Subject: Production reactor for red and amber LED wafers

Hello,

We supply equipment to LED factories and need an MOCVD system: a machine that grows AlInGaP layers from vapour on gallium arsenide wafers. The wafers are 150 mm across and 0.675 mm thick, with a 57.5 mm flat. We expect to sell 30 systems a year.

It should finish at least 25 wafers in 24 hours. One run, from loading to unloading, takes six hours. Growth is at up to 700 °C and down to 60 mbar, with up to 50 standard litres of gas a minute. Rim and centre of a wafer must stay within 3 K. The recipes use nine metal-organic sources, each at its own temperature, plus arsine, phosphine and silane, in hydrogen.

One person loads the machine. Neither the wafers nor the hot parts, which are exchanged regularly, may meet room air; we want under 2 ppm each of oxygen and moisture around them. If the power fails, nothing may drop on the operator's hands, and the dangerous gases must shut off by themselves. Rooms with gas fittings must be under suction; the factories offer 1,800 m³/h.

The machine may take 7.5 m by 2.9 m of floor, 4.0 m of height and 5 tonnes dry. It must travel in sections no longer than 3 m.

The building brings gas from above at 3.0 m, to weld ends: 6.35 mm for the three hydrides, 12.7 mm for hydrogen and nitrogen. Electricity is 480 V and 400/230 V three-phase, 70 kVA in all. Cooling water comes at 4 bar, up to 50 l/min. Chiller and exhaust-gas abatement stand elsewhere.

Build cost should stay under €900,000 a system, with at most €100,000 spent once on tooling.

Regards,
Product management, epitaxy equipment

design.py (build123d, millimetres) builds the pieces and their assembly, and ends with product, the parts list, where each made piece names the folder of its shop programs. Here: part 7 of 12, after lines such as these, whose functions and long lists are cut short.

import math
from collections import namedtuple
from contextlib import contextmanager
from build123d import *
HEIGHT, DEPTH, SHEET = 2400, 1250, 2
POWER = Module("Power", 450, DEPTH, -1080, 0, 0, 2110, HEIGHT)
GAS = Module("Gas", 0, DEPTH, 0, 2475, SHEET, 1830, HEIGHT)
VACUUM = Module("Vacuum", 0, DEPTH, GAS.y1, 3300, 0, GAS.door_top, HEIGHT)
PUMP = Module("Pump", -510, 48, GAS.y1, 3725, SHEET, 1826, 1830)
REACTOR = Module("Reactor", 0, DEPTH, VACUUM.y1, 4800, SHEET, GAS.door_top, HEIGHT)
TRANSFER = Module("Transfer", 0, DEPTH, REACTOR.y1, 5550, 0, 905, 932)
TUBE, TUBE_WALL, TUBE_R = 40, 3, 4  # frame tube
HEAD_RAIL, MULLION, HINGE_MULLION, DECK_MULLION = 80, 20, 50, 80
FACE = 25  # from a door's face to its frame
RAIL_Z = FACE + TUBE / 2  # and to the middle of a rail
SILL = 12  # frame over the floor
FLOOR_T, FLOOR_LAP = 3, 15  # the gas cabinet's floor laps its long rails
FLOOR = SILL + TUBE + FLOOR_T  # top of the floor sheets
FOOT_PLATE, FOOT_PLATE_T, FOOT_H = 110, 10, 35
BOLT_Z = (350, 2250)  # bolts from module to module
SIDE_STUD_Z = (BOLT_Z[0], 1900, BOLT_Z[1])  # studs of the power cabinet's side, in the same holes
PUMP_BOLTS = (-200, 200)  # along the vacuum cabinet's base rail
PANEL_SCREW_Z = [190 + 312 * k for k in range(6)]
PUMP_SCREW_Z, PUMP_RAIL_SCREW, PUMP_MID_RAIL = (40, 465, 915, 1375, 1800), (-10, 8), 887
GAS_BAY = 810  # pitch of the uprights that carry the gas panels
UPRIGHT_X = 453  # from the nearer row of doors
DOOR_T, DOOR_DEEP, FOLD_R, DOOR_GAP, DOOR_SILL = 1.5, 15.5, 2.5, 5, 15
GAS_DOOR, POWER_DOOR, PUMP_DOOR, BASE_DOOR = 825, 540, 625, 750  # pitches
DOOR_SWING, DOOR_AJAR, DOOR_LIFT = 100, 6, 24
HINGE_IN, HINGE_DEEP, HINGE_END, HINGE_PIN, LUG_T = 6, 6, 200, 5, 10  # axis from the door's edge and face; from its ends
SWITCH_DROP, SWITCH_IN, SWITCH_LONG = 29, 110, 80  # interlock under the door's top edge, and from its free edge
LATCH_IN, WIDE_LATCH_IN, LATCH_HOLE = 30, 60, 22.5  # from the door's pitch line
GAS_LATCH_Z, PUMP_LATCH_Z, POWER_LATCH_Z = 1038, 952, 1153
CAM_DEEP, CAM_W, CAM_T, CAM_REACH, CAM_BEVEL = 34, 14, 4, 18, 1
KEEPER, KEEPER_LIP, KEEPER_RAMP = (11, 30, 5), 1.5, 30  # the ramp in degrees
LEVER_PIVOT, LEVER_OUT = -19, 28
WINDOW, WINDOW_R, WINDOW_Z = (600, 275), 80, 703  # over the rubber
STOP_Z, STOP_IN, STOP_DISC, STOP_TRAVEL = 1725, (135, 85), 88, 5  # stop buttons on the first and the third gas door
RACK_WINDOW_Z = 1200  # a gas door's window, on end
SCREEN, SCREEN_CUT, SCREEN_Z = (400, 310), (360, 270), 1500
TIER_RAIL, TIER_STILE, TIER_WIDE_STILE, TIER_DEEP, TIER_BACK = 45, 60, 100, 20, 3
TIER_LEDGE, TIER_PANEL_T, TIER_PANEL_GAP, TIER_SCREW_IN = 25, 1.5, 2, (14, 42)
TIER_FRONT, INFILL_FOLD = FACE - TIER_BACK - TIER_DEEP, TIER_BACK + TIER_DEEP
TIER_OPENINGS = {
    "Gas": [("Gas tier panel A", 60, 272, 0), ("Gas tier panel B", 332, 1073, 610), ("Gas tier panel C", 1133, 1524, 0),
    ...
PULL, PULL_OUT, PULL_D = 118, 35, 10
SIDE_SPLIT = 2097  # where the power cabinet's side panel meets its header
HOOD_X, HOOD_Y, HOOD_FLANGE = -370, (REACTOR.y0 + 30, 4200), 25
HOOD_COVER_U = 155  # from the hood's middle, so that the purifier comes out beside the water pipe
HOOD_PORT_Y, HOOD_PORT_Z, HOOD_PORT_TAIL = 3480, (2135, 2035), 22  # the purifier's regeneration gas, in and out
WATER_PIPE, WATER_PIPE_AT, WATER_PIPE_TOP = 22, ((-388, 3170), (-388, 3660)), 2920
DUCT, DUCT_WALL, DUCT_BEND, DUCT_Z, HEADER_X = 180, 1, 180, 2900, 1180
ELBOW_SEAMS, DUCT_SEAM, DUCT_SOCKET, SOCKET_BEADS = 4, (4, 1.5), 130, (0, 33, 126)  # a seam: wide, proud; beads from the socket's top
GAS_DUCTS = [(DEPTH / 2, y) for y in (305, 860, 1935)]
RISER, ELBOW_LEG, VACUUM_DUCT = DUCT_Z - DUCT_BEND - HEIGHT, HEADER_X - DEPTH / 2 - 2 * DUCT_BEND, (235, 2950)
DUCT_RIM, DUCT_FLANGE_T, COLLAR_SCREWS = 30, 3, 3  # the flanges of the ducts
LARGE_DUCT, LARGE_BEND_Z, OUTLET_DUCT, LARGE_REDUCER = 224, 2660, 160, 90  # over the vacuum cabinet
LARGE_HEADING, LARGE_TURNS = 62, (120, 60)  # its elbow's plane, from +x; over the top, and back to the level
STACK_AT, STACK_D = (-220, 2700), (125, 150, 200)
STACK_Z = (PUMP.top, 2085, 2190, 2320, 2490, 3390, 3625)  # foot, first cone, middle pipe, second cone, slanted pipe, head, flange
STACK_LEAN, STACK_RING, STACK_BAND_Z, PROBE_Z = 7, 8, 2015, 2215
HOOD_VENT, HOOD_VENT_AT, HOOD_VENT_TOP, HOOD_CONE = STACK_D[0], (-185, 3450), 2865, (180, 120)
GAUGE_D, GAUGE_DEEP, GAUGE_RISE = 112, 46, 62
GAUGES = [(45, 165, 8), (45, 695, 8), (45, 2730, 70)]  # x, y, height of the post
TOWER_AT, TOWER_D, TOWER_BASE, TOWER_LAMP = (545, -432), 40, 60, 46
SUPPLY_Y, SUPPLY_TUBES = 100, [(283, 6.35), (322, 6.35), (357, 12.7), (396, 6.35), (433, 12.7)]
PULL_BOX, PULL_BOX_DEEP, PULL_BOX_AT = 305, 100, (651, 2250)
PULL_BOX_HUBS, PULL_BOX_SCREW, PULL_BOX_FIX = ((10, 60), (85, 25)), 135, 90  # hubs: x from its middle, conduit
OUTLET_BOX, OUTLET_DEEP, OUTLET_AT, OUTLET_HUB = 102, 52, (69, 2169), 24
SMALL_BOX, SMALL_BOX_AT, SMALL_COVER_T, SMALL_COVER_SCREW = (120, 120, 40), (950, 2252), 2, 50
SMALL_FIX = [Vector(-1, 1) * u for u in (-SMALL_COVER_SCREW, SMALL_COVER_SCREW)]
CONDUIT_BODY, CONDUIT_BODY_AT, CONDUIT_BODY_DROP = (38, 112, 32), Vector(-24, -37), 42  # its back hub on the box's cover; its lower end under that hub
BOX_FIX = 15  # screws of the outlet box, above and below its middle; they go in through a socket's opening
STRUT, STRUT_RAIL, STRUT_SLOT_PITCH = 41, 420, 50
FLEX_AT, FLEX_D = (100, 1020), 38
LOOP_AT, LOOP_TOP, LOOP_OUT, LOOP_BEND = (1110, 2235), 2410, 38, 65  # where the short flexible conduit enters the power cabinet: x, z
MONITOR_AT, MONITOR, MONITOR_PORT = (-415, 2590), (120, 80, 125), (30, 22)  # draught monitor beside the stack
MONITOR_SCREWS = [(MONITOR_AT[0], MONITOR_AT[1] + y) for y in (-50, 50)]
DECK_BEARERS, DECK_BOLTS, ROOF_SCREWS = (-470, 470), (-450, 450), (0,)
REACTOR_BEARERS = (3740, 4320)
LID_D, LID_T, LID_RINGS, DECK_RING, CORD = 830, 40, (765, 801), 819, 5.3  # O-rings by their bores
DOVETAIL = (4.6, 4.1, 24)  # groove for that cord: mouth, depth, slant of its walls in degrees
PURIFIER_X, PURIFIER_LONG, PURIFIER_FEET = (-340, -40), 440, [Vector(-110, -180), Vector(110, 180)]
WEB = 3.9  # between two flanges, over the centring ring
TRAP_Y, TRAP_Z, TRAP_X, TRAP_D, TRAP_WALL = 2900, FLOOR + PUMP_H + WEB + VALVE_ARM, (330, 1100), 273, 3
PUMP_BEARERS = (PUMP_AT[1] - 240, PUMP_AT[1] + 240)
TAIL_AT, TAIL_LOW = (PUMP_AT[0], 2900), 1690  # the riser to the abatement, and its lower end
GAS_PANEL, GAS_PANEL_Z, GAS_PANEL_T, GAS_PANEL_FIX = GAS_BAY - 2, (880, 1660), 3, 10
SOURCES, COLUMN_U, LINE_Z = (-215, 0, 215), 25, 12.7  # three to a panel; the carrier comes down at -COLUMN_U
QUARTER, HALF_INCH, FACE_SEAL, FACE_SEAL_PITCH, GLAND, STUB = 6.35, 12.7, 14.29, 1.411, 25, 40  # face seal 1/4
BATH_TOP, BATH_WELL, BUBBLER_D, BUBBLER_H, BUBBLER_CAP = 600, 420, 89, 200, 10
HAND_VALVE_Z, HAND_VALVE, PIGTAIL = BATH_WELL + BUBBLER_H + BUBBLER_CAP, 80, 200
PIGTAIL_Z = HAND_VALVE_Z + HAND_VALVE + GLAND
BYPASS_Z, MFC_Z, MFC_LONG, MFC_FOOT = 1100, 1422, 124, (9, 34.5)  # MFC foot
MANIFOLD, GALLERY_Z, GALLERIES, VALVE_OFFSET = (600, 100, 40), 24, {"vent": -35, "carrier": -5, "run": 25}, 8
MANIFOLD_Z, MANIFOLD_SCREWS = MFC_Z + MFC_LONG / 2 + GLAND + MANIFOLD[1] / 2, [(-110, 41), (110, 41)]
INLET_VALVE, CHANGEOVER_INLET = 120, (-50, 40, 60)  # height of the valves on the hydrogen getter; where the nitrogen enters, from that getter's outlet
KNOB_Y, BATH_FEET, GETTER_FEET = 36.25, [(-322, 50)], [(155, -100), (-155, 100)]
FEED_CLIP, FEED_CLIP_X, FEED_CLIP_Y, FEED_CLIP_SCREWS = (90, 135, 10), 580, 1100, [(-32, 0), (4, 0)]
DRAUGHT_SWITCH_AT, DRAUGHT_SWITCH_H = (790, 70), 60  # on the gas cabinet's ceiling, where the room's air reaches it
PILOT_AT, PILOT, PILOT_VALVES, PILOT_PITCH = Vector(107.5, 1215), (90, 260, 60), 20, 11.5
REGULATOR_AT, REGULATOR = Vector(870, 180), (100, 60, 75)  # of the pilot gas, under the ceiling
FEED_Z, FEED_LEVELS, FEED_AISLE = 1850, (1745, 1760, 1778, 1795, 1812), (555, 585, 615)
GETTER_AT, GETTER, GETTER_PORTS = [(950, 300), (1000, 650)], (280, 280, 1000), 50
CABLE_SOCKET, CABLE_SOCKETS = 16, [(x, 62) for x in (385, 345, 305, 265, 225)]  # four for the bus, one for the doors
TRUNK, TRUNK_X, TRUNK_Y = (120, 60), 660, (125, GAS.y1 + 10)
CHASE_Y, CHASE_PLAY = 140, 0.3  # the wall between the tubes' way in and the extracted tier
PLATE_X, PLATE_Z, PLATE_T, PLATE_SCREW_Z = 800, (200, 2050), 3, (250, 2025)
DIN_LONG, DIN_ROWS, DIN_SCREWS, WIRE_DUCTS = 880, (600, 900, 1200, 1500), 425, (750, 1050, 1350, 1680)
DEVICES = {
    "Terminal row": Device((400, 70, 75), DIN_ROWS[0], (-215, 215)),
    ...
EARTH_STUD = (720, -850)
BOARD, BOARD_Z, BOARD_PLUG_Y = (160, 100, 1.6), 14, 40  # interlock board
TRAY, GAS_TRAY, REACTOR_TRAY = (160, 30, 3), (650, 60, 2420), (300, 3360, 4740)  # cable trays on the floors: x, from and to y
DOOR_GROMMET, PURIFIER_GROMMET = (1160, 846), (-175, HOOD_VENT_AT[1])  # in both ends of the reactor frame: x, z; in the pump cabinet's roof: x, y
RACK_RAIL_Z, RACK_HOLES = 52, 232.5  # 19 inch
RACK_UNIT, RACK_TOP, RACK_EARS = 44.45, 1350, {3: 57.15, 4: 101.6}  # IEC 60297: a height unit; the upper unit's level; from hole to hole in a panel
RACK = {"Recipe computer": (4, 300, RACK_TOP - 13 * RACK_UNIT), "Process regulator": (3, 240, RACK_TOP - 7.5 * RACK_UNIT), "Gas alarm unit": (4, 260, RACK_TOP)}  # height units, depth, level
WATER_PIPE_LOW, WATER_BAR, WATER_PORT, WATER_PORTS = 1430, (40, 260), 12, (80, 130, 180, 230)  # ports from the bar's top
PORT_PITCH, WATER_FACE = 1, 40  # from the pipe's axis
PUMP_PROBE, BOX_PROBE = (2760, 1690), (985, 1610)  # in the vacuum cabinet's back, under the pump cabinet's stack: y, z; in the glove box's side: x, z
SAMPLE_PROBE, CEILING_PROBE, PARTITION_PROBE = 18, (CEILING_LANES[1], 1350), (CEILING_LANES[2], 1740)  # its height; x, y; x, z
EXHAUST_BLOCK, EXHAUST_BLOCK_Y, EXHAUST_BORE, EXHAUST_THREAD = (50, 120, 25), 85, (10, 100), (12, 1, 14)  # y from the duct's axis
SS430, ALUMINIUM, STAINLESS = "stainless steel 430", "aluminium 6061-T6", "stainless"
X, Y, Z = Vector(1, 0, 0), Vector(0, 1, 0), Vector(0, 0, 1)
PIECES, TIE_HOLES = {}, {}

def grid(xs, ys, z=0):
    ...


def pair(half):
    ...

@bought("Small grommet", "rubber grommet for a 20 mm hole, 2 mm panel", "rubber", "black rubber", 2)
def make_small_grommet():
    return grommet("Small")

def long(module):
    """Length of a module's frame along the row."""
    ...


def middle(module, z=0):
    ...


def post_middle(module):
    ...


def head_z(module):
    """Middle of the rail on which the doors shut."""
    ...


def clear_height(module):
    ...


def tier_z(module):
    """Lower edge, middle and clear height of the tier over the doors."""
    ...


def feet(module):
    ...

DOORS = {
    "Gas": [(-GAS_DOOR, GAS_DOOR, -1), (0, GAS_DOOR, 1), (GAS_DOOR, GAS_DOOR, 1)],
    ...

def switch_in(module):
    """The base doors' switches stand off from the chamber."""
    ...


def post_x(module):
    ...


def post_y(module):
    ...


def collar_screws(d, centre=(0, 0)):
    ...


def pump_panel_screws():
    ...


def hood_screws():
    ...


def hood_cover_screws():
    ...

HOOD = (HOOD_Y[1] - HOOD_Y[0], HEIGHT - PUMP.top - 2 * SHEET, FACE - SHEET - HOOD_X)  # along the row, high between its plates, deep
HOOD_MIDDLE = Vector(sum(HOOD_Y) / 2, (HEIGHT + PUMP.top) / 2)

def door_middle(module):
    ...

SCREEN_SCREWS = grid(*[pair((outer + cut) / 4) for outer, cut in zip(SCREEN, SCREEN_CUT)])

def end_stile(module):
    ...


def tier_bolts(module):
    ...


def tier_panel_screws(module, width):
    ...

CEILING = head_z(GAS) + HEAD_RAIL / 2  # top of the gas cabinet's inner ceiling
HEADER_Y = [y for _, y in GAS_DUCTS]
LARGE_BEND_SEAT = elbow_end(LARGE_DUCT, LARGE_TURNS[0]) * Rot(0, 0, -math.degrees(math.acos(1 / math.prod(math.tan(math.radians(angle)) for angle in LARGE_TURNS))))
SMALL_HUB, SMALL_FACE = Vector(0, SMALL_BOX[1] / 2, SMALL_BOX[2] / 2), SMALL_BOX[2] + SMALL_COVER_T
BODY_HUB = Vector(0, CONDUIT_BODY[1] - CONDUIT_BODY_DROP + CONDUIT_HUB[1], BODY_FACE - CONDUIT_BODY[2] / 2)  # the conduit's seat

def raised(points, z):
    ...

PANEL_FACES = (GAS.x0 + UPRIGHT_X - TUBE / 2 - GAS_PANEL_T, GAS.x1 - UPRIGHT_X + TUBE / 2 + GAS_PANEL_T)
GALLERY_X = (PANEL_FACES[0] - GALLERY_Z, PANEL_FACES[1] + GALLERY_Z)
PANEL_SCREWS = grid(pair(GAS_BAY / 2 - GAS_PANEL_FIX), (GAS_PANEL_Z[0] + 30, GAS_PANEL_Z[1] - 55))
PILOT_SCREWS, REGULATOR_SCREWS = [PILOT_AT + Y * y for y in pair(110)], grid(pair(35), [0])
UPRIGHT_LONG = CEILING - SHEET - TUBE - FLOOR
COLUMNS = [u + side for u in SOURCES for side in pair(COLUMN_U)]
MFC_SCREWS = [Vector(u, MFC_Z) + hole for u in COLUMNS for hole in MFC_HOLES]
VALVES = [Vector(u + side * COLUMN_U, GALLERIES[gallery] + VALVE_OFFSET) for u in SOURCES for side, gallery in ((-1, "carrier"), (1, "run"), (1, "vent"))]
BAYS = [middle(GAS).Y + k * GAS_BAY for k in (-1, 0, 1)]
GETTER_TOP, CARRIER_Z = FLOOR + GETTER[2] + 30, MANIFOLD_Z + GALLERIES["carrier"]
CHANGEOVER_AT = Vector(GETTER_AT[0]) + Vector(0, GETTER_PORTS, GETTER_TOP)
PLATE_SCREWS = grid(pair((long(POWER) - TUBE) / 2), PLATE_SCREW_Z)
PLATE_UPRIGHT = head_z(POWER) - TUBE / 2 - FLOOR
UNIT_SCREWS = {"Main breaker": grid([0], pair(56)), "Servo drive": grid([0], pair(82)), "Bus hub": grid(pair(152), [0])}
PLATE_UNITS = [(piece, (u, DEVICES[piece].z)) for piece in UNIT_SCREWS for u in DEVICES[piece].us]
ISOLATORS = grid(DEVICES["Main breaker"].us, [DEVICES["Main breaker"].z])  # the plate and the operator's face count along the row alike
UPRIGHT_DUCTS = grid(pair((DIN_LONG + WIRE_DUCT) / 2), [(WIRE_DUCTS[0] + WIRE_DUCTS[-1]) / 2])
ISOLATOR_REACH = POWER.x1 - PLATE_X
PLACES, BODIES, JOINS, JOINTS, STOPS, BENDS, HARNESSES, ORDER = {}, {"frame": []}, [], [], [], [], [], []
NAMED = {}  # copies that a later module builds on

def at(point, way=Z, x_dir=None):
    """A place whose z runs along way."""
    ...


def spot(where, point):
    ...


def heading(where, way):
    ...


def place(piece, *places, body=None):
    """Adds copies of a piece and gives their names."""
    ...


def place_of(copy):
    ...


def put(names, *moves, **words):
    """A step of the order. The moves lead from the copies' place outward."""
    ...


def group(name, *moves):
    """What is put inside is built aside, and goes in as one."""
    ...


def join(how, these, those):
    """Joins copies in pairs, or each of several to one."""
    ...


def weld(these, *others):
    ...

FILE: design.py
def standard(kind, size):
    name = f"{kind} {size}"
    norm = {"Cap screw": "ISO4762", "Button screw": "ISO7380", "Set screw": "ISO4026", "Nut": "ISO4032", "Stud": "STUD", "Tapping screw": "TAPPING"}[kind]
    PIECES.setdefault(name, {"bought": f"{norm} {size}", "finish": STAINLESS})
    return name


def fasten(kind, size, points, way, where=Location(), body=None, then=()):
    """Screws, studs or nuts that bear at the points and come from way, both as seen from where. then: their further way out.
    Those that turn with a shaft, and those of the motors and the lift, go in with thread locker."""
    length = float(size.partition("x")[2] or 15)
    names = place(standard(kind, size), *[where * at(point, way) for point in points], body=body)
    return put(names, heading(where, way) * (length + 10), *then)


def joint(name, kind, on, point, axis, reach=None, **words):
    JOINTS.append({"name": name, "type": kind, "on": on, "moves": name, "at": list(point), "axis": list(axis), **({"range": list(reach)} if reach else {}), **words})


def rear(module):
    return at((module.x0, middle(module).Y, 0), X, Y)


def front(module):
    return at((module.x1, middle(module).Y, 0), -X, -Y)


def end_place(module, y, low=SILL, high=None):
    """For a sheet across the row that fills y to y + SHEET."""
    return at((middle(module).X, y + SHEET, (low + (high or module.top)) / 2), -Y, X)


# ---------------------------------------------------------------- frames
UPRIGHT = Rot(0, 0, 90)  # a tube on a face, stood on end


def weld_frame(module, post_piece, cross_piece, cross_z, bearers=(), mullions=(), faces=None):
    """Posts, rails, floor and feet. faces: for each face, its rails over the base rail as (piece, height)."""
    name, mid, base = module.name, middle(module), SILL + TUBE / 2
    top = module.top - SHEET - TUBE / 2
    upper = [(f"{name} head rail", head_z(module))] + [(f"{name} rail", top)] * (module.top == HEIGHT)
    posts, crosses = [], []
    for y in post_y(module):
        posts.append(place(post_piece, *[at((x, y, post_middle(module)), Y, Z) for x in post_x(module)]))
        crosses.append(place(cross_piece, *[Pos(mid.X, y, z) for z in (base, *cross_z)], Pos(mid.X, y, top) * Rot(180, 0, 0)))
        weld(crosses[-1], posts[-1][:1], posts[-1][1:])
    put(posts[0][:1])
    put(crosses[0], X * 60)
    put(posts[0][1:], X * 60)
    rails = []
    for k, where in enumerate((rear(module), front(module))):
        rails.append([place(piece, where * Pos(0, z, RAIL_Z))[0] for piece, z in [("Short rail" if module is TRANSFER else f"{name} rail", base), *(faces[k] if faces else upper)]])
        weld(put(rails[k], Y * 60), [posts[0][k]], [posts[1][k]])
        ends = [posts[0][k], posts[1][k]][::1 - 2 * k]
        NAMED[name, k] = list(zip(pair(long(module) / 2), ends))
    floor_plate = place(f"{name} floor", Pos(middle(module, FLOOR - FLOOR_T)))
    if module is GAS:  # these two are shut in between the rails and posts
        weld(put(floor_plate, Y * (long(module) + 10)), rails[0][:1], rails[1][:1])
        weld(put(place("Chase wall", end_place(GAS, CHASE_Y, CEILING, HEIGHT - SHEET)), Y * long(GAS)), rails[0][1:], rails[1][1:])
    put(posts[1], Y * 60)
    put(crosses[1], Y * 60)
    for k, piece, u, level in mullions:
        where = (rear, front)[k](module)
        tube = place(piece, where * Pos(u, SILL + TUBE + clear_height(level) / 2, RAIL_Z) * UPRIGHT)
        weld(put(tube, heading(where, -Z) * 60), rails[k][:1], rails[k][1:2])
        NAMED[name, k].append((u, tube[0]))
    if bearers:
        weld(put(place(cross_piece, *[Pos(mid.X, y, base) for y in bearers]), -Z * 60), rails[0][:1], rails[1][:1], floor_plate)
    piece = f"{name} foot plate" if module in (POWER, PUMP) else "Foot plate"
    plates = put(place(piece, *[Pos(middle(module, SILL + TUBE - FOOT_PLATE_T) + Y * foot.Y) for foot in feet(module)[:2]]), -Z * 60)
    weld(plates, [crosses[0][0], crosses[1][0]], rails[0][:1], rails[1][:1])
    if module is not GAS:
        put(floor_plate, Y * (long(module) + 10))
    weld(floor_plate, crosses[0][:1], crosses[1][:1])
    if module.top == HEIGHT:
        weld(put(place(f"{name} tier infill", front(module) * Pos(0, tier_z(module)[1], FACE) * Rot(0, 180, 0)), X * 60), rails[1][-2:])
    NAMED[name, "posts"], NAMED[name, "rails"], NAMED[name, "crosses"] = posts, rails, crosses


def weld_roof(module):
    tops = [[rails[-1]] for rails in NAMED[module.name, "rails"]]
    return weld(put(place(f"{module.name} roof", Pos(middle(module, module.top - SHEET))), Z * 60), *tops)


def weld_back(module, high):
    back = place(f"{module.name} back", rear(module) * Pos(0, (SILL + high) / 2, FACE - SHEET))
    weld(put(back, -X * 60), [posts[0] for posts in NAMED[module.name, "posts"]])


def weld_tray(name, x, start, end):
    weld(put(place(f"{name} cable tray", Pos(x, (start + end) / 2, FLOOR) * UPRIGHT), Y * (end - start + 100)), [f"{name} floor-1"])


def screw_in_feet(module):
    put(place("Levelling foot", *[Pos(middle(module) + foot) for foot in feet(module)]), -Z * 80)


def hinge_heights(level):
    return DOOR_SILL + HINGE_END, level.door_top - HINGE_END


def hinge_x(u, pitch, side):
    return u + side * ((pitch - DOOR_GAP) / 2 - HINGE_IN)


# Each door: joint, module, face (0 service, 1 operator), its number on that face, piece, latch (kind, from the pitch line, height, lever swung out).
Door = namedtuple("Door", "name module face number piece latch swing ajar", defaults=(None, DOOR_SWING, 0))
ALL_DOORS = [
    Door("gas door 1", GAS, 0, 0, "First gas door", ("handle", LATCH_IN, GAS_LATCH_Z, 13)),
    Door("gas door 2", GAS, 0, 1, "Middle gas door"),
    Door("gas door 3", GAS, 0, 2, "Third gas door", ("handle", LATCH_IN, GAS_LATCH_Z, LEVER_OUT), 58),  # its stop button meets the pump cabinet
    Door("gas door 4", GAS, 1, 0, "First gas door", ("handle", LATCH_IN, GAS_LATCH_Z, 0)),
    Door("gas door 5", GAS, 1, 1, "Middle gas door"),
    Door("gas door 6", GAS, 1, 2, "Third gas door", ("handle", LATCH_IN, GAS_LATCH_Z, 0)),
    Door("power door 1", POWER, 0, 0, "Power lock door", ("lock", LATCH_IN, POWER_LATCH_Z, 0), ajar=DOOR_AJAR),
    Door("power door 2", POWER, 0, 1, "Power door", swing=89),  # it meets the gas cabinet
    Door("rack door", POWER, 1, 0, "Rack door", ("lock", LATCH_IN, POWER_LATCH_Z, 0)),
    Door("screen door", POWER, 1, 1, "Screen door"),
    Door("pump door 1", PUMP, 0, 0, "Pump door"),
    Door("pump door 2", PUMP, 0, 1, "Pump handle door", ("handle", LATCH_IN, PUMP_LATCH_Z, 10)),
    Door("vacuum door", VACUUM, 1, 0, "Vacuum door", ("handle", WIDE_LATCH_IN, GAS_LATCH_Z, 0)),
    *[Door(f"base door {k + 1}", module, 1, number, "Base door", ("lock", WIDE_LATCH_IN, door_middle(TRANSFER), 0))
      for k, (module, number) in enumerate(((REACTOR, 0), (REACTOR, 1), (TRANSFER, 0)))],
]


def door_place(door):
    """The door's face, the module that sets its height, and its middle, pitch and hinge side."""
    return ((rear, front)[door.face](door.module), TRANSFER if door.piece == "Base door" else door.module, *DOORS[door.module.name][door.number])


def partner(door):
    """The other one of the first two doors of a face, which meet at their free edges."""
    return next(other for other in ALL_DOORS if (other.module, other.face, other.number) == (door.module, door.face, 1 - door.number))


def nearest_upright(door, u):
    return [min(NAMED[door.module.name, door.face], key=lambda upright: abs(upright[0] - u))[1]]


def weld_door_fittings(module):
    """Hinge lugs and latch keepers go on before the frame is coated."""
    for door in [door for door in ALL_DOORS if door.module is module]:
        where, level, u, pitch, side = door_place(door)
        out, axis = heading(where, -Z) * 60, hinge_x(u, pitch, side)
        lugs = place("Hinge lug", *[where * at((axis, z - LUG_T / 2, HINGE_DEEP), Y * side, X * -side) for z in hinge_heights(level)])
        NAMED[door.name, "lugs"] = weld(put(lugs, out), nearest_upright(door, axis))
        if door.latch:
            keeper = u - side * (pitch / 2 - door.latch[1] + LATCH_IN - MULLION / 2 - KEEPER[0] / 2)
            weld(put(place("Latch keeper", where * Pos(keeper, door.latch[2], CAM_DEEP - KEEPER[2]) * Rot(0, 0, 90 + 90 * side)), out), nearest_upright(door, keeper))


def bolt_modules(y, xs, heights):
    """Through two posts and the sheet between them, which begins at y. Drawn up to 10 N m, which the tubes' walls bear.
    Head and nut lie on bare spots, so that the bolts earth each frame to the next."""
    fasten("Cap screw", "M8x100", [(x, y - TUBE, z) for x in xs for z in heights], -Y)
    for x in xs:
        fasten("Nut", "M8", [(x, y + TUBE + SHEET, z) for z in heights], Y, then=[X * math.copysign(100, DEPTH / 2 - x)])


def weld_gas_frame():
    ceiling_rail = CEILING - SHEET - TUBE / 2
    bays = [middle(GAS).Y + y for y in pair(GAS_BAY / 2)]
    with group("gas frame"):
        mullions = [(k, piece, u, GAS) for k in (0, 1) for piece, u in (("Gas mullion", -GAS_DOOR / 2), ("Hinge mullion", (GAS_DOOR + MULLION - HINGE_MULLION) / 2))]
        weld_frame(GAS, "Post", "Cross rail", [ceiling_rail], bays + BAYS, mullions)
        joists = put(place("Cross rail", *[Pos(middle(GAS).X, y, ceiling_rail) for y in bays]), Z * 600)
        weld(joists, *[rails[1:2] for rails in NAMED["Gas", "rails"]])
        weld_uprights(joists)
        ceiling = weld(put(place("Gas ceiling", Pos(middle(GAS, CEILING - SHEET))), Y * 2500), joists)
        weld(put(place("Cable trunk", Pos(TRUNK_X, sum(TRUNK_Y) / 2, CEILING + TRUNK[1] / 2) * UPRIGHT), -Y * 2600), ceiling)
        weld(["Chase wall-1"], ceiling)
        weld_tray("Gas", *GAS_TRAY)
        roof_sheet = weld_roof(GAS)
        weld(put(place("Gauge boss", *[Pos(x, y, HEIGHT) for x, y, _ in GAUGES[:2]]), Z * 30), roof_sheet)
        weld(put(place("Gas partition", end_place(GAS, GAS.y1 - SHEET)), Y * 60), NAMED["Gas", "posts"][1])
        weld_door_fittings(GAS)
        screw_in_feet(GAS)


def join_frames():
    put(place("Gas end panel", end_place(GAS, GAS.y0)), -Y * 60)
    fasten("Button screw", "M5x10", [(post_x(GAS)[0], GAS.y0, z) for z in PANEL_SCREW_Z], -Y)

    with group("power frame", -Y * 300):
        weld_frame(POWER, "Post", "Short rail", [head_z(POWER)], [middle(POWER).Y], [(k, "Power mullion", 0, POWER) for k in (0, 1)])
        weld_rack()
        join("press", put(place(standard("Stud", "M5x50"), Pos(*EARTH_STUD, FLOOR - FLOOR_T)), -Z * 70), ["Power floor-1"])
        roof_sheet = weld_roof(POWER)
        x = POWER.x0 + FACE + STRUT / 2
        weld(put(place("Strut rail", Pos(x, POWER.y0 + STRUT + 1 + STRUT_RAIL / 2, HEIGHT)), Z * 60), roof_sheet)
        weld(put(place("Strut rail", at((x + 17, POWER.y0, HEIGHT + STRUT_RAIL / 2), Y)), Z * 60), roof_sheet)
        weld_door_fittings(POWER)
        screw_in_feet(POWER)
    bolt_modules(GAS.y0, post_x(GAS)[1:], BOLT_Z)

    with group("vacuum frame", Y * 300):
        weld_frame(VACUUM, "Post", "Cross rail", [], [TRAP_Y])
        roof_sheet = weld_roof(VACUUM)
        weld(put(place("Gauge post", Pos(*GAUGES[2][:2], HEIGHT)), Z * 30), roof_sheet)
        weld(put(place("Exhaust block", Pos(Vector(VACUUM_DUCT) + Vector(0, EXHAUST_BLOCK_Y, HEIGHT - SHEET))), -Z * 100), roof_sheet)
        weld_back(VACUUM, VACUUM.door_top)
        weld_door_fittings(VACUUM)
        screw_in_feet(VACUUM)
    bolt_modules(GAS.y1 - SHEET, post_x(GAS), BOLT_Z)
    put(place("Sample probe", at((FACE, *PUMP_PROBE), X)), X * 100)

    with group("reactor frame", Y * 300):
        deck_rail, top_rail = ("Deck rail", head_z(TRANSFER)), ("Reactor rail", HEIGHT - SHEET - TUBE / 2)
        weld_frame(REACTOR, "Post", "Cross rail", [], REACTOR_BEARERS, [(k, "Deck mullion", 0, TRANSFER) for k in (0, 1)],
                   [[deck_rail, top_rail], [deck_rail, ("Reactor rail", tier_z(REACTOR)[0] + TUBE / 2), top_rail]])
        bearers = put(place("Deck bearer", *[Pos(middle(REACTOR, head_z(TRANSFER)) + Y * y) for y in DECK_BEARERS]), Z * 1600)
        weld(bearers, *[rails[1:2] for rails in NAMED["Reactor", "rails"]])
        weld_tray("Reactor", *REACTOR_TRAY)
        weld(put(place("Reactor partition", end_place(REACTOR, REACTOR.y0)), -Y * 60), NAMED["Reactor", "posts"][0])
        weld(put(place("Reactor end panel", end_place(REACTOR, REACTOR.y1 - SHEET)), Y * 60), NAMED["Reactor", "posts"][1])
        weld_back(REACTOR, HEIGHT)
        weld_door_fittings(REACTOR)
        screw_in_feet(REACTOR)
    bolt_modules(REACTOR.y0, post_x(REACTOR), BOLT_Z)

    with group("transfer frame", Y * 300):
        weld_frame(TRANSFER, "Transfer post", "Cross rail", [], [middle(TRANSFER).Y])
        weld_roof(TRANSFER)
        weld(put(place("Transfer end panel", end_place(TRANSFER, TRANSFER.y1)), (Y - X) * 60), NAMED["Transfer", "posts"][1], NAMED["Transfer", "posts"][0][:1])
        weld_door_fittings(TRANSFER)
        screw_in_feet(TRANSFER)
    bolt_modules(REACTOR.y1 - SHEET, post_x(REACTOR), BOLT_Z[:1])

    with group("pump frame", -X * 300):
        weld_frame(PUMP, "Pump post", "Pump cross rail", [PUMP_MID_RAIL], PUMP_BEARERS, [(0, "Pump mullion", 0, PUMP)])
        weld(put(place("Tail bearer", Pos(*TAIL_AT, head_z(PUMP) + (HEAD_RAIL - TUBE) / 2)), Z * 100), *[rails[1:] for rails in NAMED["Pump", "rails"]])
        roof_sheet = weld_roof(PUMP)
        weld(put(place("Tail riser", Pos(*TAIL_AT, TAIL_LOW)), Z * 200), ["Tail bearer-1"], roof_sheet)  # it is sleeved while the frame is coated
        weld_door_fittings(PUMP)
        screw_in_feet(PUMP)
    points = [Vector(FACE + TUBE, middle(VACUUM).Y + u, SILL + TUBE / 2) for u in PUMP_BOLTS]
    fasten("Cap screw", "M8x100", points, X)
    fasten("Nut", "M8", [point - X * (2 * TUBE + SHEET) for point in points], -X)


# ---------------------------------------------------------------- doors, tiers and side panels
def fit_latch(door, where, side):
    """where: on the door's face, at the latch's axis."""
    kind, out, turning = door.latch[0], heading(where, -Z), f"{door.name} latch"
    parts = place("Handle plate" if kind == "handle" else "Lock plate", where, body=door.name)
    parts += place("Handle shaft" if kind == "handle" else "Lock insert", where, body=turning)
    joint(turning, "hinge", door.name, where.position, out * -side, (0, 90), holds_by=parts[:2])
    if kind == "handle":
        swung, pivot = door.latch[3], where * Pos(0, 0, LEVER_PIVOT)
        parts += place("Handle lever", pivot * Rot(swung, 0, 0), body=f"{door.name} lever")
        joint(f"{door.name} lever", "hinge", turning, pivot.position, heading(where, X), (-swung, LEVER_OUT - swung), holds_by=parts[1:])
    put(parts, out * 60)
    put(place("Panel nut", where * Pos(0, 0, DOOR_T), body=door.name), out * -60)
    put(place("Latch cam", where * at((0, 0, CAM_DEEP), Z, X * -side), body=turning), out * -30)


def fit_stop_button(door, where):
    out, name = heading(where, -Z), f"{door.name} stop"
    seat = where * at((0, 0, -1), -Z)
    put(place("Stop disc", where * Pos(0, 0, -1), body=door.name), out * 30)
    button = put(place("Stop body", seat, body=door.name) + place("Stop head", seat, body=name), out * 40)
    NAMED[door.name, "stop"] = put(place("Stop contacts", seat, body=door.name), out * -40)[0], seat
    joint(name, "slide", door.name, seat.position, -out, (0, STOP_TRAVEL), holds_by=button)


def glaze(door, leaf, where):
    out = heading(where, -Z) * 30
    rubber = join("snap", put(place("Window rubber", where, body=door.name), out), leaf)
    join("snap", put(place("Window pane", where, body=door.name), out), rubber)


def fit_door_switches():
    for door in ALL_DOORS:
        face, level, u, pitch, side = door_place(door)
        where = face * Pos(u - side * (pitch / 2 - switch_in(door.module)), level.door_top - SWITCH_DROP, 0)
        NAMED[door.name, "switch"] = put(place("Door switch", where), heading(face, -Z) * 100)[0], where


def fit_door_seals():
    for row, face, modules in (("Gas", 0, [GAS]), ("Front", 1, [GAS, VACUUM]), ("Power", 0, [POWER]), ("Power", 1, [POWER]), ("Pump", 0, [PUMP]), ("Base", 1, [REACTOR, TRANSFER])):
        span = modules[-1]._replace(y0=modules[0].y0)
        where = (rear, front)[face](span) * Pos(0, door_middle(span), FACE)
        seal = put(place(f"{row} door seal", where), heading(where, -Z) * 60)
        for module in modules:
            NAMED[module.name, face, "seal"] = join("glue", seal, NAMED[module.name, "rails"][face][1:2])


def hang_door(door):
    face, level, u, pitch, side = door_place(door)
    axis, mid = hinge_x(u, pitch, side), door_middle(level)
    where = face * Pos(axis, 0, HINGE_DEEP) * Rot(0, -side * door.ajar, 0) * Pos(u - axis, 0, -HINGE_DEEP)
    out = heading(where, -Z)
    with group(door.name, Z * DOOR_LIFT, out * 200):
        upside_down = door.piece == "Base door" and side > 0
        leaf = put(place(door.piece, where * Pos(0, mid, 0) * Rot(0, 0, 180 * upside_down), body=door.name))
        BENDS.append(NAMED[door.module.name, door.face, "seal"] + leaf)
        hinges = place("Left hinge leaf" if side > 0 else "Right hinge leaf", *[where * Pos(axis - u, z, HINGE_DEEP) for z in hinge_heights(level)], body=door.name)
        NAMED[door.name, "leaves"] = weld(put(hinges, out * -40), leaf)
        first = {f"{door.name} latch": 90} if door.latch else {f"{partner(door).name} latch": 90, partner(door).name: 80}
        joint(door.name, "hinge", "frame", spot(face, (axis, mid, HINGE_DEEP)), Z * -side, (-door.ajar, door.swing - door.ajar), lifts_off=True, after=first)
        if door.latch:
            fit_latch(door, where * Pos(-side * (pitch / 2 - door.latch[1]), door.latch[2], 0), side)
        if door.module is GAS:
            glaze(door, leaf, where * Pos(0, WINDOW_Z, 0))
            if door.latch:
                fit_stop_button(door, where * Pos(side * (pitch / 2 - STOP_IN[side > 0]), STOP_Z, 0))
        if door.piece == "Rack door":
            glaze(door, leaf, where * Pos(0, RACK_WINDOW_Z, 0) * UPRIGHT)
        if door.piece == "Screen door":
            put(place("Touch panel", where * Pos(0, SCREEN_Z, 0), body=door.name), out * 80)
            fasten("Button screw", "M4x8", SCREEN_SCREWS, Z, where * Pos(0, SCREEN_Z, DOOR_T), door.name)


def fit_tier(module):
    """On the service side: a welded frame, bolted from inside, whose panels come off."""
    name, length, (_, mid, clear) = module.name, module.y1 - module.y0, tier_z(module)
    where, openings = rear(module) * Pos(0, mid, 0), TIER_OPENINGS[name]
    out, tubes, stile = heading(where, -Z) * 60, TIER_FRONT + TIER_DEEP / 2, "Power tier" if module is POWER else "Tier"
    stiles = [(left[2] + right[1] - length) / 2 for left, right in zip(openings, openings[1:])]
    with group(f"{name} tier", out):
        back = put(place(f"{name} tier ledge", where * Pos(0, 0, FACE - TIER_BACK)))
        weld(put(place(f"{name} tier rail", *[where * Pos(0, y, tubes) for y in pair((clear + TIER_RAIL) / 2)]), out), back)
        weld(put(place(f"{stile} end stile", *[where * Pos(u, 0, tubes) * UPRIGHT for u in pair((length - end_stile(module)) / 2)]), out), back)
        weld(put(place(f"{stile} stile", *[where * Pos(u, 0, tubes) * UPRIGHT for u in stiles]), out), back)
    for k, side in enumerate(pair(1)):
        fasten("Cap screw", "M5x45", tier_bolts(module)[k::2], Z, where * Pos(0, 0, FACE + TUBE), then=[Z * (-side * 100), -X * 200])
    for piece, start, end, pulls in openings:
        panel = where * Pos((start + end - length) / 2, 0, FACE - TIER_BACK - TIER_PANEL_T)
        if pulls:
            with group(f"{piece} at {start}", out):
                put(place(piece, panel))
                put(place("Pull", *[panel * Pos(u, 0, 0) for u in pair(pulls / 2)]), out)
                fasten("Button screw", "M5x10", grid(pair(pulls / 2), pair(PULL / 2), TIER_PANEL_T), Z, panel)
        else:
            put(place(piece, panel), out)
        fasten("Button screw", "M5x10", tier_panel_screws(module, end - start), -Z, panel, then=[out])


def fit_side_panels():
    outside = POWER.y0 - SHEET
    for piece, low, high, heights in (("Power side panel", SILL, SIDE_SPLIT - 2, SIDE_STUD_Z[:2]), ("Power side header", SIDE_SPLIT + 2, HEIGHT, SIDE_STUD_Z[2:])):
        points = [Vector(x, outside, z) for x in post_x(POWER) for z in heights]
        with group(piece, -Y * 80):
            panel = put(place(piece, end_place(POWER, outside, low, high)))
            join("press", put(place(standard("Stud", "M5x50"), *[at(point, Y) for point in points]), -Y * 60), panel)
        for x, way in zip(post_x(POWER), (-X * 200, X * 200 if low == SILL else -X * 900)):
            put(place("Flange nut", *[at((x, POWER.y0 + TUBE, z), Y) for z in heights]), Y * 80, way)
    for y, way in ((PUMP.y0, -Y), (PUMP.y1 - SHEET, Y)):
        put(place("Pump side panel", end_place(PUMP, y)), -X * 600)
        fasten("Button screw", "M5x10", [(point.X, y + SHEET * (way == Y), point.Y) for point in pump_panel_screws()], way)
    put(place("Reactor roof", Pos(middle(REACTOR, HEIGHT - SHEET))), Z * 60)
    fasten("Button screw", "M5x10", grid(post_x(REACTOR), [middle(REACTOR).Y + u for u in ROOF_SCREWS], HEIGHT), Z)
    cover = PLACES["Hood wall"][0] * Pos(0, 0, -SHEET)
    put(place("Hood cover", cover * Pos(HOOD_COVER_U, 0)), -X * 3, Y * 700)
    fasten("Tapping screw", "4.8x13", hood_cover_screws(), -Z, cover)


def fit_hood():
    where = at((HOOD_X, HOOD_MIDDLE.X, HOOD_MIDDLE.Y), X, Y)
    with group("hood", -X * 600):
        wall = put(place("Hood wall", where))
        for z, way in ((PUMP.top, -Z), (HEIGHT - SHEET, Z)):
            plate = weld(put(place("Hood plate", Pos(HOOD_X + HOOD[2] / 2, HOOD_MIDDLE.X, z)), way * 30), wall)
        weld(put(place("Hood vent", Pos(*HOOD_VENT_AT, HEIGHT)), Z * 30), plate)
        NAMED["hood ports"] = put(place("Regeneration valve", *[at((HOOD_X, HOOD_PORT_Y, z), -X, lever) for z, lever in zip(HOOD_PORT_Z, (-Y, -Z))]), -X * 40)
    fasten("Tapping screw", "4.8x13", [(FACE - 2 * SHEET, point.X, point.Y) for point in hood_screws()], -X)
    join("snap", put(place("Small grommet", Pos(*PURIFIER_GROMMET, PUMP.top - SHEET)), -Z * 20), ["Pump roof-1"])
    purifier = put(place("Box purifier", Pos(sum(PURIFIER_X) / 2, HOOD_MIDDLE.X, PUMP.top + SHEET)), -X * 24, Z * 118, Y * HOOD_COVER_U, -X * 400)
    fasten("Button screw", "M6x12", [point - Z * (sheets * SHEET) for point, sheets in zip(PURIFIER_FEET, (2, 1))], -Z, place_of(purifier[0]),
           then=[-Z * 100, -X * 600])  # the first also through the pump cabinet's roof
    join("crimp", NAMED["loop pipes"], purifier)  # the nuts of its two ports swage a ferrule onto each pipe


def close_cabinets():
    fit_door_seals()
    for door in sorted(ALL_DOORS, key=lambda door: bool(door.latch)):
        hang_door(door)
    put(place("Isolator handle", *[at(spot(PLATE, point), X) for point in ISOLATORS]), X * (ISOLATOR_REACH + 60))
    for module in (POWER, GAS, VACUUM):
        fit_tier(module)


# ---------------------------------------------------------------- on the roofs
def screw_collar(d, foot):
    fasten("Tapping screw", "4.8x13", raised(collar_screws(d), DUCT_FLANGE_T), Z, foot)


def fit_gas_ducts():
    risers = put(place("Duct riser", *[Pos(*centre, HEIGHT) for centre in GAS_DUCTS]), Z * 60)
    for riser in risers:
        screw_collar(DUCT, place_of(riser))
    with group("duct header", Z * 300):  # welded on the bench; it comes off for shipping. The building's duct is clamped to its far end
        corner = put(place("Duct elbow", at((HEADER_X - DUCT_BEND, HEADER_Y[0], DUCT_Z), X, Y)))
        near = weld(put(place("Duct tee", Pos(HEADER_X, HEADER_Y[1], DUCT_Z)), Y * 30), corner)
        run = weld(put(place("Second header", at((HEADER_X, HEADER_Y[1] + DUCT_BEND, DUCT_Z), Y)), Y * 30), near)
        far = weld(put(place("Duct tee", Pos(HEADER_X, HEADER_Y[2], DUCT_Z)), Y * 30), run)
        elbows = weld(put(place("Duct elbow", *[Pos(*centre, HEIGHT + RISER) for centre in GAS_DUCTS]), -X * (DUCT_SOCKET + 30)), corner + near + far)
    join("clamp", risers, elbows)


def fit_vacuum_duct():
    """Over the top, down again, and level to its own flange."""
    foot, top = Pos(*VACUUM_DUCT, HEIGHT), Pos(*VACUUM_DUCT, LARGE_BEND_Z) * Rot(0, 0, LARGE_HEADING)
    riser = put(place("Large riser", foot), Z * 60)
    screw_collar(LARGE_DUCT, foot)
    with group("vacuum duct", Z * 300):
        elbow = put(place("Large elbow", top))
        weld(put(place("Large bend", top * LARGE_BEND_SEAT), heading(top * LARGE_BEND_SEAT, Z) * 30), elbow)
    join("clamp", riser, elbow)


def fit_stack():
    shift, foot = (STACK_Z[5] - STACK_Z[4]) * math.tan(math.radians(STACK_LEAN)), Pos(*STACK_AT, PUMP.top)
    with group("stack", Z * 200, -X * 600):
        below = put(place("Stack foot", foot))
        for k, piece in enumerate(("Stack middle", "Upper stack cone", "Stack pipe", "Stack head"), 2):
            where = Pos(STACK_AT[0] + shift * (k > 4), STACK_AT[1], STACK_Z[k]) * Rot(0, STACK_LEAN * (k == 4), 0)
            below = weld(put(place(piece, where), Z * 60), below)
        weld(put(place("Draught probe", at((*STACK_AT, PROBE_Z), X, -Z)), -X * 400), ["Stack middle-1"])
    screw_collar(STACK_D[0], foot)


def fit_pump_roof():
    put(place("Draught monitor", Pos(*MONITOR_AT, PUMP.top)), Z * 60)
    fasten("Tapping screw", "4.8x13", [(*point, PUMP.top + 3) for point in MONITOR_SCREWS], Z)
    glands = put(place("Pipe gland", *[at((*point, PUMP.top - SHEET), -Z) for point in WATER_PIPE_AT]), -Z * 120, -X * 200)
    pipes = join("crimp", put(place("Water pipe", *[Pos(*point, PUMP.top) for point in WATER_PIPE_AT]), Z * 500), glands)
    supply, back = (Pos(*point, WATER_PIPE_LOW) for point in WATER_PIPE_AT)
    weld(put(place("Water manifold", supply, back), -X * 200), pipes)
    put(place("Flow switch", *[back * Pos(WATER_FACE, 0, -drop) for drop in WATER_PORTS]), X * 20, -Y * 100, -X * 300)


def fit_roof_fittings():
    for x, y, post_height in GAUGES:
        where = at((x, y, HEIGHT + post_height + GAUGE_RISE), X, Y)
        put(place("Gauge case", where), Z * 60)
    lamps = [place(f"{colour} lamp", Pos(*TOWER_AT, HEIGHT + TOWER_BASE + k * TOWER_LAMP))[0] for k, colour in enumerate(("Green", "Amber", "Red"), 1)]
    put(place("Tower base", Pos(*TOWER_AT, HEIGHT)) + lamps, Z * 60)
    put(place("Panel nut", at((*TOWER_AT, HEIGHT - SHEET), -Z)), -Z * 30)
    put(place("Flexible conduit", Pos(*FLEX_AT, HEIGHT)), Z * 60)
    put(place("Panel nut", at((*FLEX_AT, HEIGHT - SHEET), -Z)), -Z * 100, -X * 300)

    where = at((PULL_BOX_AT[0], POWER.y0 - SHEET, PULL_BOX_AT[1]), -Y)
    put(place("Pull box", where), -Y * 60)
    fasten("Tapping screw", "4.8x13", grid(pair(PULL_BOX_FIX), [0], 2), Z, where)
    for piece, (x, _) in zip(("Mains conduit", "Outlet conduit"), PULL_BOX_HUBS):
        put(place(piece, where * at((x, PULL_BOX / 2, PULL_BOX_DEEP / 2), Y)), Z * 60)
    put(place("Pull box cover", where * Pos(0, 0, PULL_BOX_DEEP)), -Y * 60)
    fasten("Button screw", "M5x10", grid(pair(PULL_BOX_SCREW), pair(PULL_BOX_SCREW), PULL_BOX_DEEP + 1.5), Z, where)

    where = at((SMALL_BOX_AT[0], POWER.y0 - SHEET, SMALL_BOX_AT[1]), -Y)
    put(place("Small box", where), -Y * 60)
    fasten("Tapping screw", "4.8x13", raised(SMALL_FIX, 2), Z, where, then=[-Y * SMALL_FACE])
    put(place("Loop conduit", at((LOOP_AT[0], POWER.y0 - SHEET, LOOP_AT[1]), -Y)), Z * 250)
    where *= Pos(CONDUIT_BODY_AT + Z * SMALL_FACE)
    put(place("Conduit body", where), -Y * 80)
    put(place("Alarm conduit", where * at(BODY_HUB, Y)), Z * 150)

    where = at((OUTLET_AT[0], GAS.y0, OUTLET_AT[1]), -Y)
    put(place("Outlet box", where), -Y * 60)
    fasten("Tapping screw", "4.8x13", grid([OUTLET_HUB], pair(BOX_FIX), 2), Z, where)
    put(place("Outlet socket", where * Pos(0, 0, OUTLET_DEEP)), -Y * 60)
    put(place("Outlet conduit", where * at((OUTLET_HUB, OUTLET_BOX / 2, 18), Y)), Z * 250)


# ---------------------------------------------------------------- seals and flanges
def o_ring(bore, cord, where, body=None, sunk=0.25):
    """In a face groove; where lies on the face, its z away from the groove."""
    name = f"O ring {bore}x{cord}"
    PIECES.setdefault(name, {"bought": f"ORING {bore}x{cord}", "material": "rubber FKM", "finish": "black rubber"})
    return put(place(name, where * Pos(0, 0, -sunk * cord), body=body), heading(where, Z) * 20)


def captive_ring(bore, where, flange):
    """On the floor of a dovetail groove."""
    join("snap", o_ring(bore, CORD, where, sunk=DOVETAIL[1] / CORD - 0.5), flange)


def centring(size, where, way):
    """where lies on the face of the flange that is there, its z away from it."""
    put(place(f"{size} ring", where * Pos(0, 0, WEB / 2)), way * 10)


def clamp_flanges(size, where, first, second, then=()):
    between = where * Pos(0, 0, WEB / 2)
    for angle in (30, 150, 270) if size == "ISO63" else (0, 180):
        seat = between * Rot(0, 0, angle)
        if size == "ISO63":
            join("clamp", put(place("Claw clamp", seat * Rot(180, 0, 0)), heading(seat, -Z) * 3, heading(seat, X) * 70), first)
            join("clamp", put(place("Claw clamp", seat), heading(seat, Z) * 3, heading(seat, X) * 70), second)
        else:
            join("clamp", put(place(f"{size} clamp", seat), heading(seat, Y) * 40, *then), first + second)


# ---------------------------------------------------------------- gas cabinet
def panel_place(row, y):
    """Row 0 holds the bubbler lines and looks to the service side, row 1 the hydrides."""
    return at((PANEL_FACES[row], y, 0), (-X, X)[row], (-Y, Y)[row])


def weld_uprights(joists):
    crosses = NAMED["Gas", "crosses"]
    overhead = [crosses[0][1], *joists, crosses[1][1]]
    for row, numbers in enumerate((range(4), (2, 3))):
        places = [panel_place(row, BAYS[0] + (k - 0.5) * GAS_BAY) * Pos(0, FLOOR + UPRIGHT_LONG / 2, -GAS_PANEL_T - TUBE / 2) * UPRIGHT for k in numbers]
        uprights = weld(put(place("Gas upright", *places), Y * 60), ["Gas floor-1"], [overhead[k] for k in numbers])
    weld(put(place("Valve rail", panel_place(1, BAYS[2]) * Pos(0, HAND_VALVE_Z + KNOB_Y, -TUBE / 2)), X * 60), uprights)

def build_gas_panel(row, y):
    """Built and tested on the bench; it goes in through the open end of the frame."""
    where = panel_place(row, y)
    out, behind = heading(where, Z), where * Pos(0, 0, -GAS_PANEL_T)
    with group(f"gas panel {row} at {y}", out * 80, -Y * (y + 500)):
        put(place("Gas panel", behind * Pos(0, sum(GAS_PANEL_Z) / 2, 0)))
        manifold = put(place("Vent run manifold", where * Pos(0, MANIFOLD_Z, 0)), out * 30)
        fasten("Button screw", "M6x12", MANIFOLD_SCREWS, -Z, behind * Pos(0, MANIFOLD_Z, 0))
        weld(put(place("Face seal nut", *[where * Pos(u, MFC_Z + MFC_LONG / 2, LINE_Z) for u in COLUMNS]), -Z * 30), manifold)
        valves = put(place("Valve cartridge", *[where * Pos(point + Vector(0, MANIFOLD_Z, MANIFOLD[2])) for point in VALVES]), out * 30)
        kinds = ("Flow controller", ("Pressure controller", "Flow controller")[row])
        controllers = put([place(kinds[k % 2], where * Pos(u, MFC_Z, LINE_Z))[0] for k, u in enumerate(COLUMNS)], -Z * 30)
        fasten("Button screw", "M4x8", MFC_SCREWS, -Z, behind)
        blocks = put(place("Bypass block", *[where * Pos(u, BYPASS_Z, LINE_Z) for u in SOURCES]), -Z * 30)
        fasten("Button screw", "M6x12", grid(SOURCES, [BYPASS_Z]), -Z, behind)
        put(place("Pilot island", where * Pos(PILOT_AT)), out * 30)
        fasten("Button screw", "M5x10", PILOT_SCREWS, -Z, behind)
    fasten("Button screw", "M5x10", PANEL_SCREWS, Z, where, then=[out * 150])
    NAMED.setdefault("gas panels", []).append((where, valves, controllers, blocks))
    return manifold, blocks


def gallery_end(row, y, gallery, way):
    return at((GALLERY_X[row], y + way.Y * MANIFOLD[0] / 2, MANIFOLD_Z + GALLERIES[gallery]), way)


def fit_source(where, block_copy, monitored):
    """A bath with its bubbler under a bypass block; where lies between the two lines."""
    axis = spot(where, (0, 0, 0))
    with group(f"source at {axis.Y:.0f}", -X * 600):
        bath = put(place("Bath", Pos(axis + Z * FLOOR)))
        join("rests", put(place("Bubbler", where * Pos(0, BATH_WELL, 0)), Z * 400), bath)
        tails = put(place("Pigtail", where * Pos(-COLUMN_U, PIGTAIL_Z, 0)) + place("Concentration monitor" if monitored else "Pigtail", where * Pos(COLUMN_U, PIGTAIL_Z, 0)), Z * 30)
    fasten("Button screw", "M5x10", raised(BATH_FEET, FLOOR + 4), Z, Pos(axis))
    weld(tails, [block_copy])


def lay_feed(piece, tube, *moves):
    """Under the supply tube of that number."""
    NAMED["feed", tube] = put(place(piece, Pos(SUPPLY_TUBES[tube][0], SUPPLY_Y, FEED_Z)), *moves)[0]
    return NAMED["feed", tube]


def fit_gas_cabinet():
    feeds = []
    for piece, tube in (("Silane feed", 3), ("Phosphine feed", 1), ("Arsine feed", 0)):
        aside = UPRIGHT_X + TUBE / 2 + 6 - SUPPLY_TUBES[tube][0]  # round the first upright
        feeds.insert(0, lay_feed(piece, tube, -Z * 25, -Y * 20, X * aside, -Y * 130, -X * (aside + 62), -Y * 2300))
    put(place("Feed clip", at((FEED_CLIP_X, FEED_CLIP_Y, CEILING - SHEET), -Y)), -X * 100, -Z * 100, -X * 500)
    fasten("Button screw", "M5x10", FEED_CLIP_SCREWS, Z, Pos(FEED_CLIP_X, FEED_CLIP_Y, CEILING), then=[Z * 60, -X * 600])
    panels = [build_gas_panel(0, y) for y in BAYS[::-1]][::-1]
    hydrides, hydride_blocks = build_gas_panel(1, BAYS[2])
    for y, (near, _), (far, _) in zip(BAYS, panels, panels[1:]):
        weld(put(place("Gallery link", *[gallery_end(0, y, gallery, Y) for gallery in GALLERIES]), -X * 200), near, far)
    for y, (_, blocks) in zip(BAYS, panels):
        for u, block_copy in zip(SOURCES, blocks):
            fit_source(panel_place(0, y) * Pos(u, 0, LINE_Z), block_copy, y == BAYS[0])

    lines = [panel_place(1, BAYS[2]) * Pos(u + COLUMN_U, 0, LINE_Z) for u in SOURCES]
    weld(put(place("Gallery cap", *[line * at((-2 * COLUMN_U, PIGTAIL_Z + PIGTAIL, 0), -Y) for line in lines]), X * 500), hydride_blocks)
    for k, line in enumerate(lines):
        with group(f"hydride inlet {k + 1}", X * 500):
            valve = put(place("Hand valve", line * Pos(0, HAND_VALVE_Z, 0)))
            gas_filter = put(place("Hydride filter", line * at((0, PIGTAIL_Z, 0), Y)), Z * 30)
        weld(valve + gas_filter, [feeds[k], hydride_blocks[k]])
    fasten("Cap screw", "M5x45", grid(COLUMNS[1::2], [HAND_VALVE_Z + KNOB_Y], -TUBE), -Z, panel_place(1, BAYS[2]))
    pushers = []
    for row, y, out, first, last in ((0, BAYS[0], -X, panels[0][0], panels[2][0]), (1, BAYS[2], X, hydrides, hydrides)):
        pushers += weld(put(place("Push controller", at(gallery_end(row, y, "carrier", -Y).position, -Y, out)), -Y * 10, out * 500), first)
        weld(put(place(("Gallery cap", "Purge controller")[row], gallery_end(row, BAYS[2], "carrier", Y)), Y * 3, out * 150, -Y * 100, out * 400), last)
        NAMED["balance", row] = weld(put(place("Vent balance", at(gallery_end(row, BAYS[2], "carrier", Y).position, Y, -X)), Y * 200), last)[0]
    getters = put(place("Getter purifier", *[Pos(*point, FLOOR) for point in GETTER_AT]), X * 500)
    fasten("Button screw", "M6x12", [Vector(*point, FLOOR + 4) + Vector(foot) for point in GETTER_AT for foot in GETTER_FEET], Z, then=[Y * 50, X * 500])
    shut_off = weld(put(place("Hydrogen valve", Pos(CHANGEOVER_AT - Y * (2 * GETTER_PORTS))), X * 500), getters[:1])
    changeover, outlet = weld(put(place("Changeover block", Pos(CHANGEOVER_AT)), X * 500), getters[:1]), CHANGEOVER_AT + Z * INLET_VALVE
    weld(put(place("Purge line", Pos(Vector(GETTER_AT[1]) + Vector(0, GETTER_PORTS, GETTER_TOP))), X * 500), getters[1:], changeover)
    weld(put(place("Hydride carrier", Pos(GALLERY_X[1], outlet.Y, outlet.Z)), -Y * 30, Z * 30, -Y * 1800), changeover, pushers[1:])
    weld(put(place("Carrier line", Pos(outlet)), Z * 63, Y * 200, Z * 52, X * 36, -Z * 60, X * 1000), changeover, pushers[:1])
    for piece, tube, inlet in zip(("Hydrogen feed", "Nitrogen feed"), (2, 4), shut_off + getters[1:]):
        weld([lay_feed(piece, tube, -Y * 20, -Z * 25, X * 130, -Y * 700)], [inlet])
    tubes = [place("Small supply tube" if d == QUARTER else "Large supply tube", Pos(x, SUPPLY_Y, FEED_Z))[0] for x, d in SUPPLY_TUBES]
    weld(put(tubes, Z * 600), [NAMED["feed", tube] for tube in range(len(tubes))])
    put(place("Bulkhead socket", *[Pos(*point, CEILING) for point in CABLE_SOCKETS]), Z * 40)
    put(place("Draught switch", Pos(*DRAUGHT_SWITCH_AT, CEILING)), Z * 40, -Y * 200)
    put(place("Sample probe", at((*CEILING_PROBE, CEILING - SHEET), -Z)), -Z * 150, X * 300)
    put(place("Sample probe", at((PARTITION_PROBE[0], GAS.y1 - SHEET, PARTITION_PROBE[1]), -Y)), -Y * 100, X * 300)
    weld(put(place("Pilot regulator", Pos(REGULATOR_AT + Z * (CEILING - SHEET))), -X * 80, -Z * 230, -Y * 300), [NAMED["feed", 4]])
    fasten("Button screw", "M5x10", REGULATOR_SCREWS, Z, Pos(REGULATOR_AT + Z * CEILING), then=[Z * 60, -X * 1000])


# ---------------------------------------------------------------- power cabinet
PLATE = at((PLATE_X, middle(POWER).Y, 0), -X, -Y)
RACK_U = (TUBE - POWER_DOOR - MULLION / 2) / 2  # middle of the rack, behind the glazed door


def weld_rack():
    places = [PLATE * Pos(point.X, FLOOR + PLATE_UPRIGHT / 2, -PLATE_T - TUBE / 2) * UPRIGHT for point in PLATE_SCREWS[::-2]]
    weld(put(place("Plate upright", *places), Y * 60), ["Power floor-1"], [crosses[1] for crosses in NAMED["Power", "crosses"]])
    for side, (_, upright) in zip(pair(1), NAMED["Power", 1][::2]):
        where = front(POWER) * Pos(RACK_U + side * (RACK_HOLES + 2.5), SILL + TUBE + clear_height(POWER) / 2, RACK_RAIL_Z + 2) * Rot(0, 90 + 90 * side, 0) * Pos(0, 0, -2)
        weld(put(place("Rack rail", where), X * 80), [upright])


def fit_electrics():
    with group("mounting plate", -X * 15, -Y * 1200):
        plate = put(place("Mounting plate", PLATE * Pos(0, sum(PLATE_Z) / 2, -PLATE_T)))
        rails = put(place("Mounting rail", *[PLATE * Pos(0, z, 0) for z in DIN_ROWS]), -X * 30)
        join("snap", put(place("Wire duct", *[PLATE * Pos(0, z, 0) for z in WIRE_DUCTS]), -X * 30), plate)
        join("snap", put(place("Upright duct", *[PLATE * Pos(point) * UPRIGHT for point in UPRIGHT_DUCTS]), -X * 70), plate)
        fasten("Button screw", "M5x10", grid(pair(DIN_SCREWS), DIN_ROWS, 1), Z, PLATE)
        for z, hat in zip(DIN_ROWS, rails):
            join("snap", put([place(piece, PLATE * Pos(u, z, 0))[0] for piece, device in DEVICES.items() if device.z == z for u in device.us], -X * 30), [hat])
        join("snap", put(place("Interlock board", PLACES["Board carrier"][0] * Pos(0, 0, BOARD_Z)), -X * 30), ["Board carrier-1"])
        for piece, point in PLATE_UNITS:
            put(place(piece, PLATE * Pos(*point, 0)), -X * 30)
            put(place(standard("Button screw", "M5x10"), *[PLATE * Pos(Vector(point) + hole + Z * 4) for hole in UNIT_SCREWS[piece]]), -X * 170)
    fasten("Button screw", "M6x12", PLATE_SCREWS, Z, PLATE, then=[-Y * 1200])
    put(place("Flange nut", Pos(*EARTH_STUD, FLOOR + 1)), Z * 60)  # over the earth wire's ring


def fit_rack():
    for piece, (units, _, z) in RACK.items():
        where = front(POWER) * Pos(RACK_U, z, RACK_RAIL_Z)
        put(place(piece, where), X * 400)
        fasten("Button screw", "M6x12", grid(pair(RACK_HOLES), [-RACK_EARS[units] / 2], -3), -Z, where)  # its weight presses the panel's upper edge on the rails
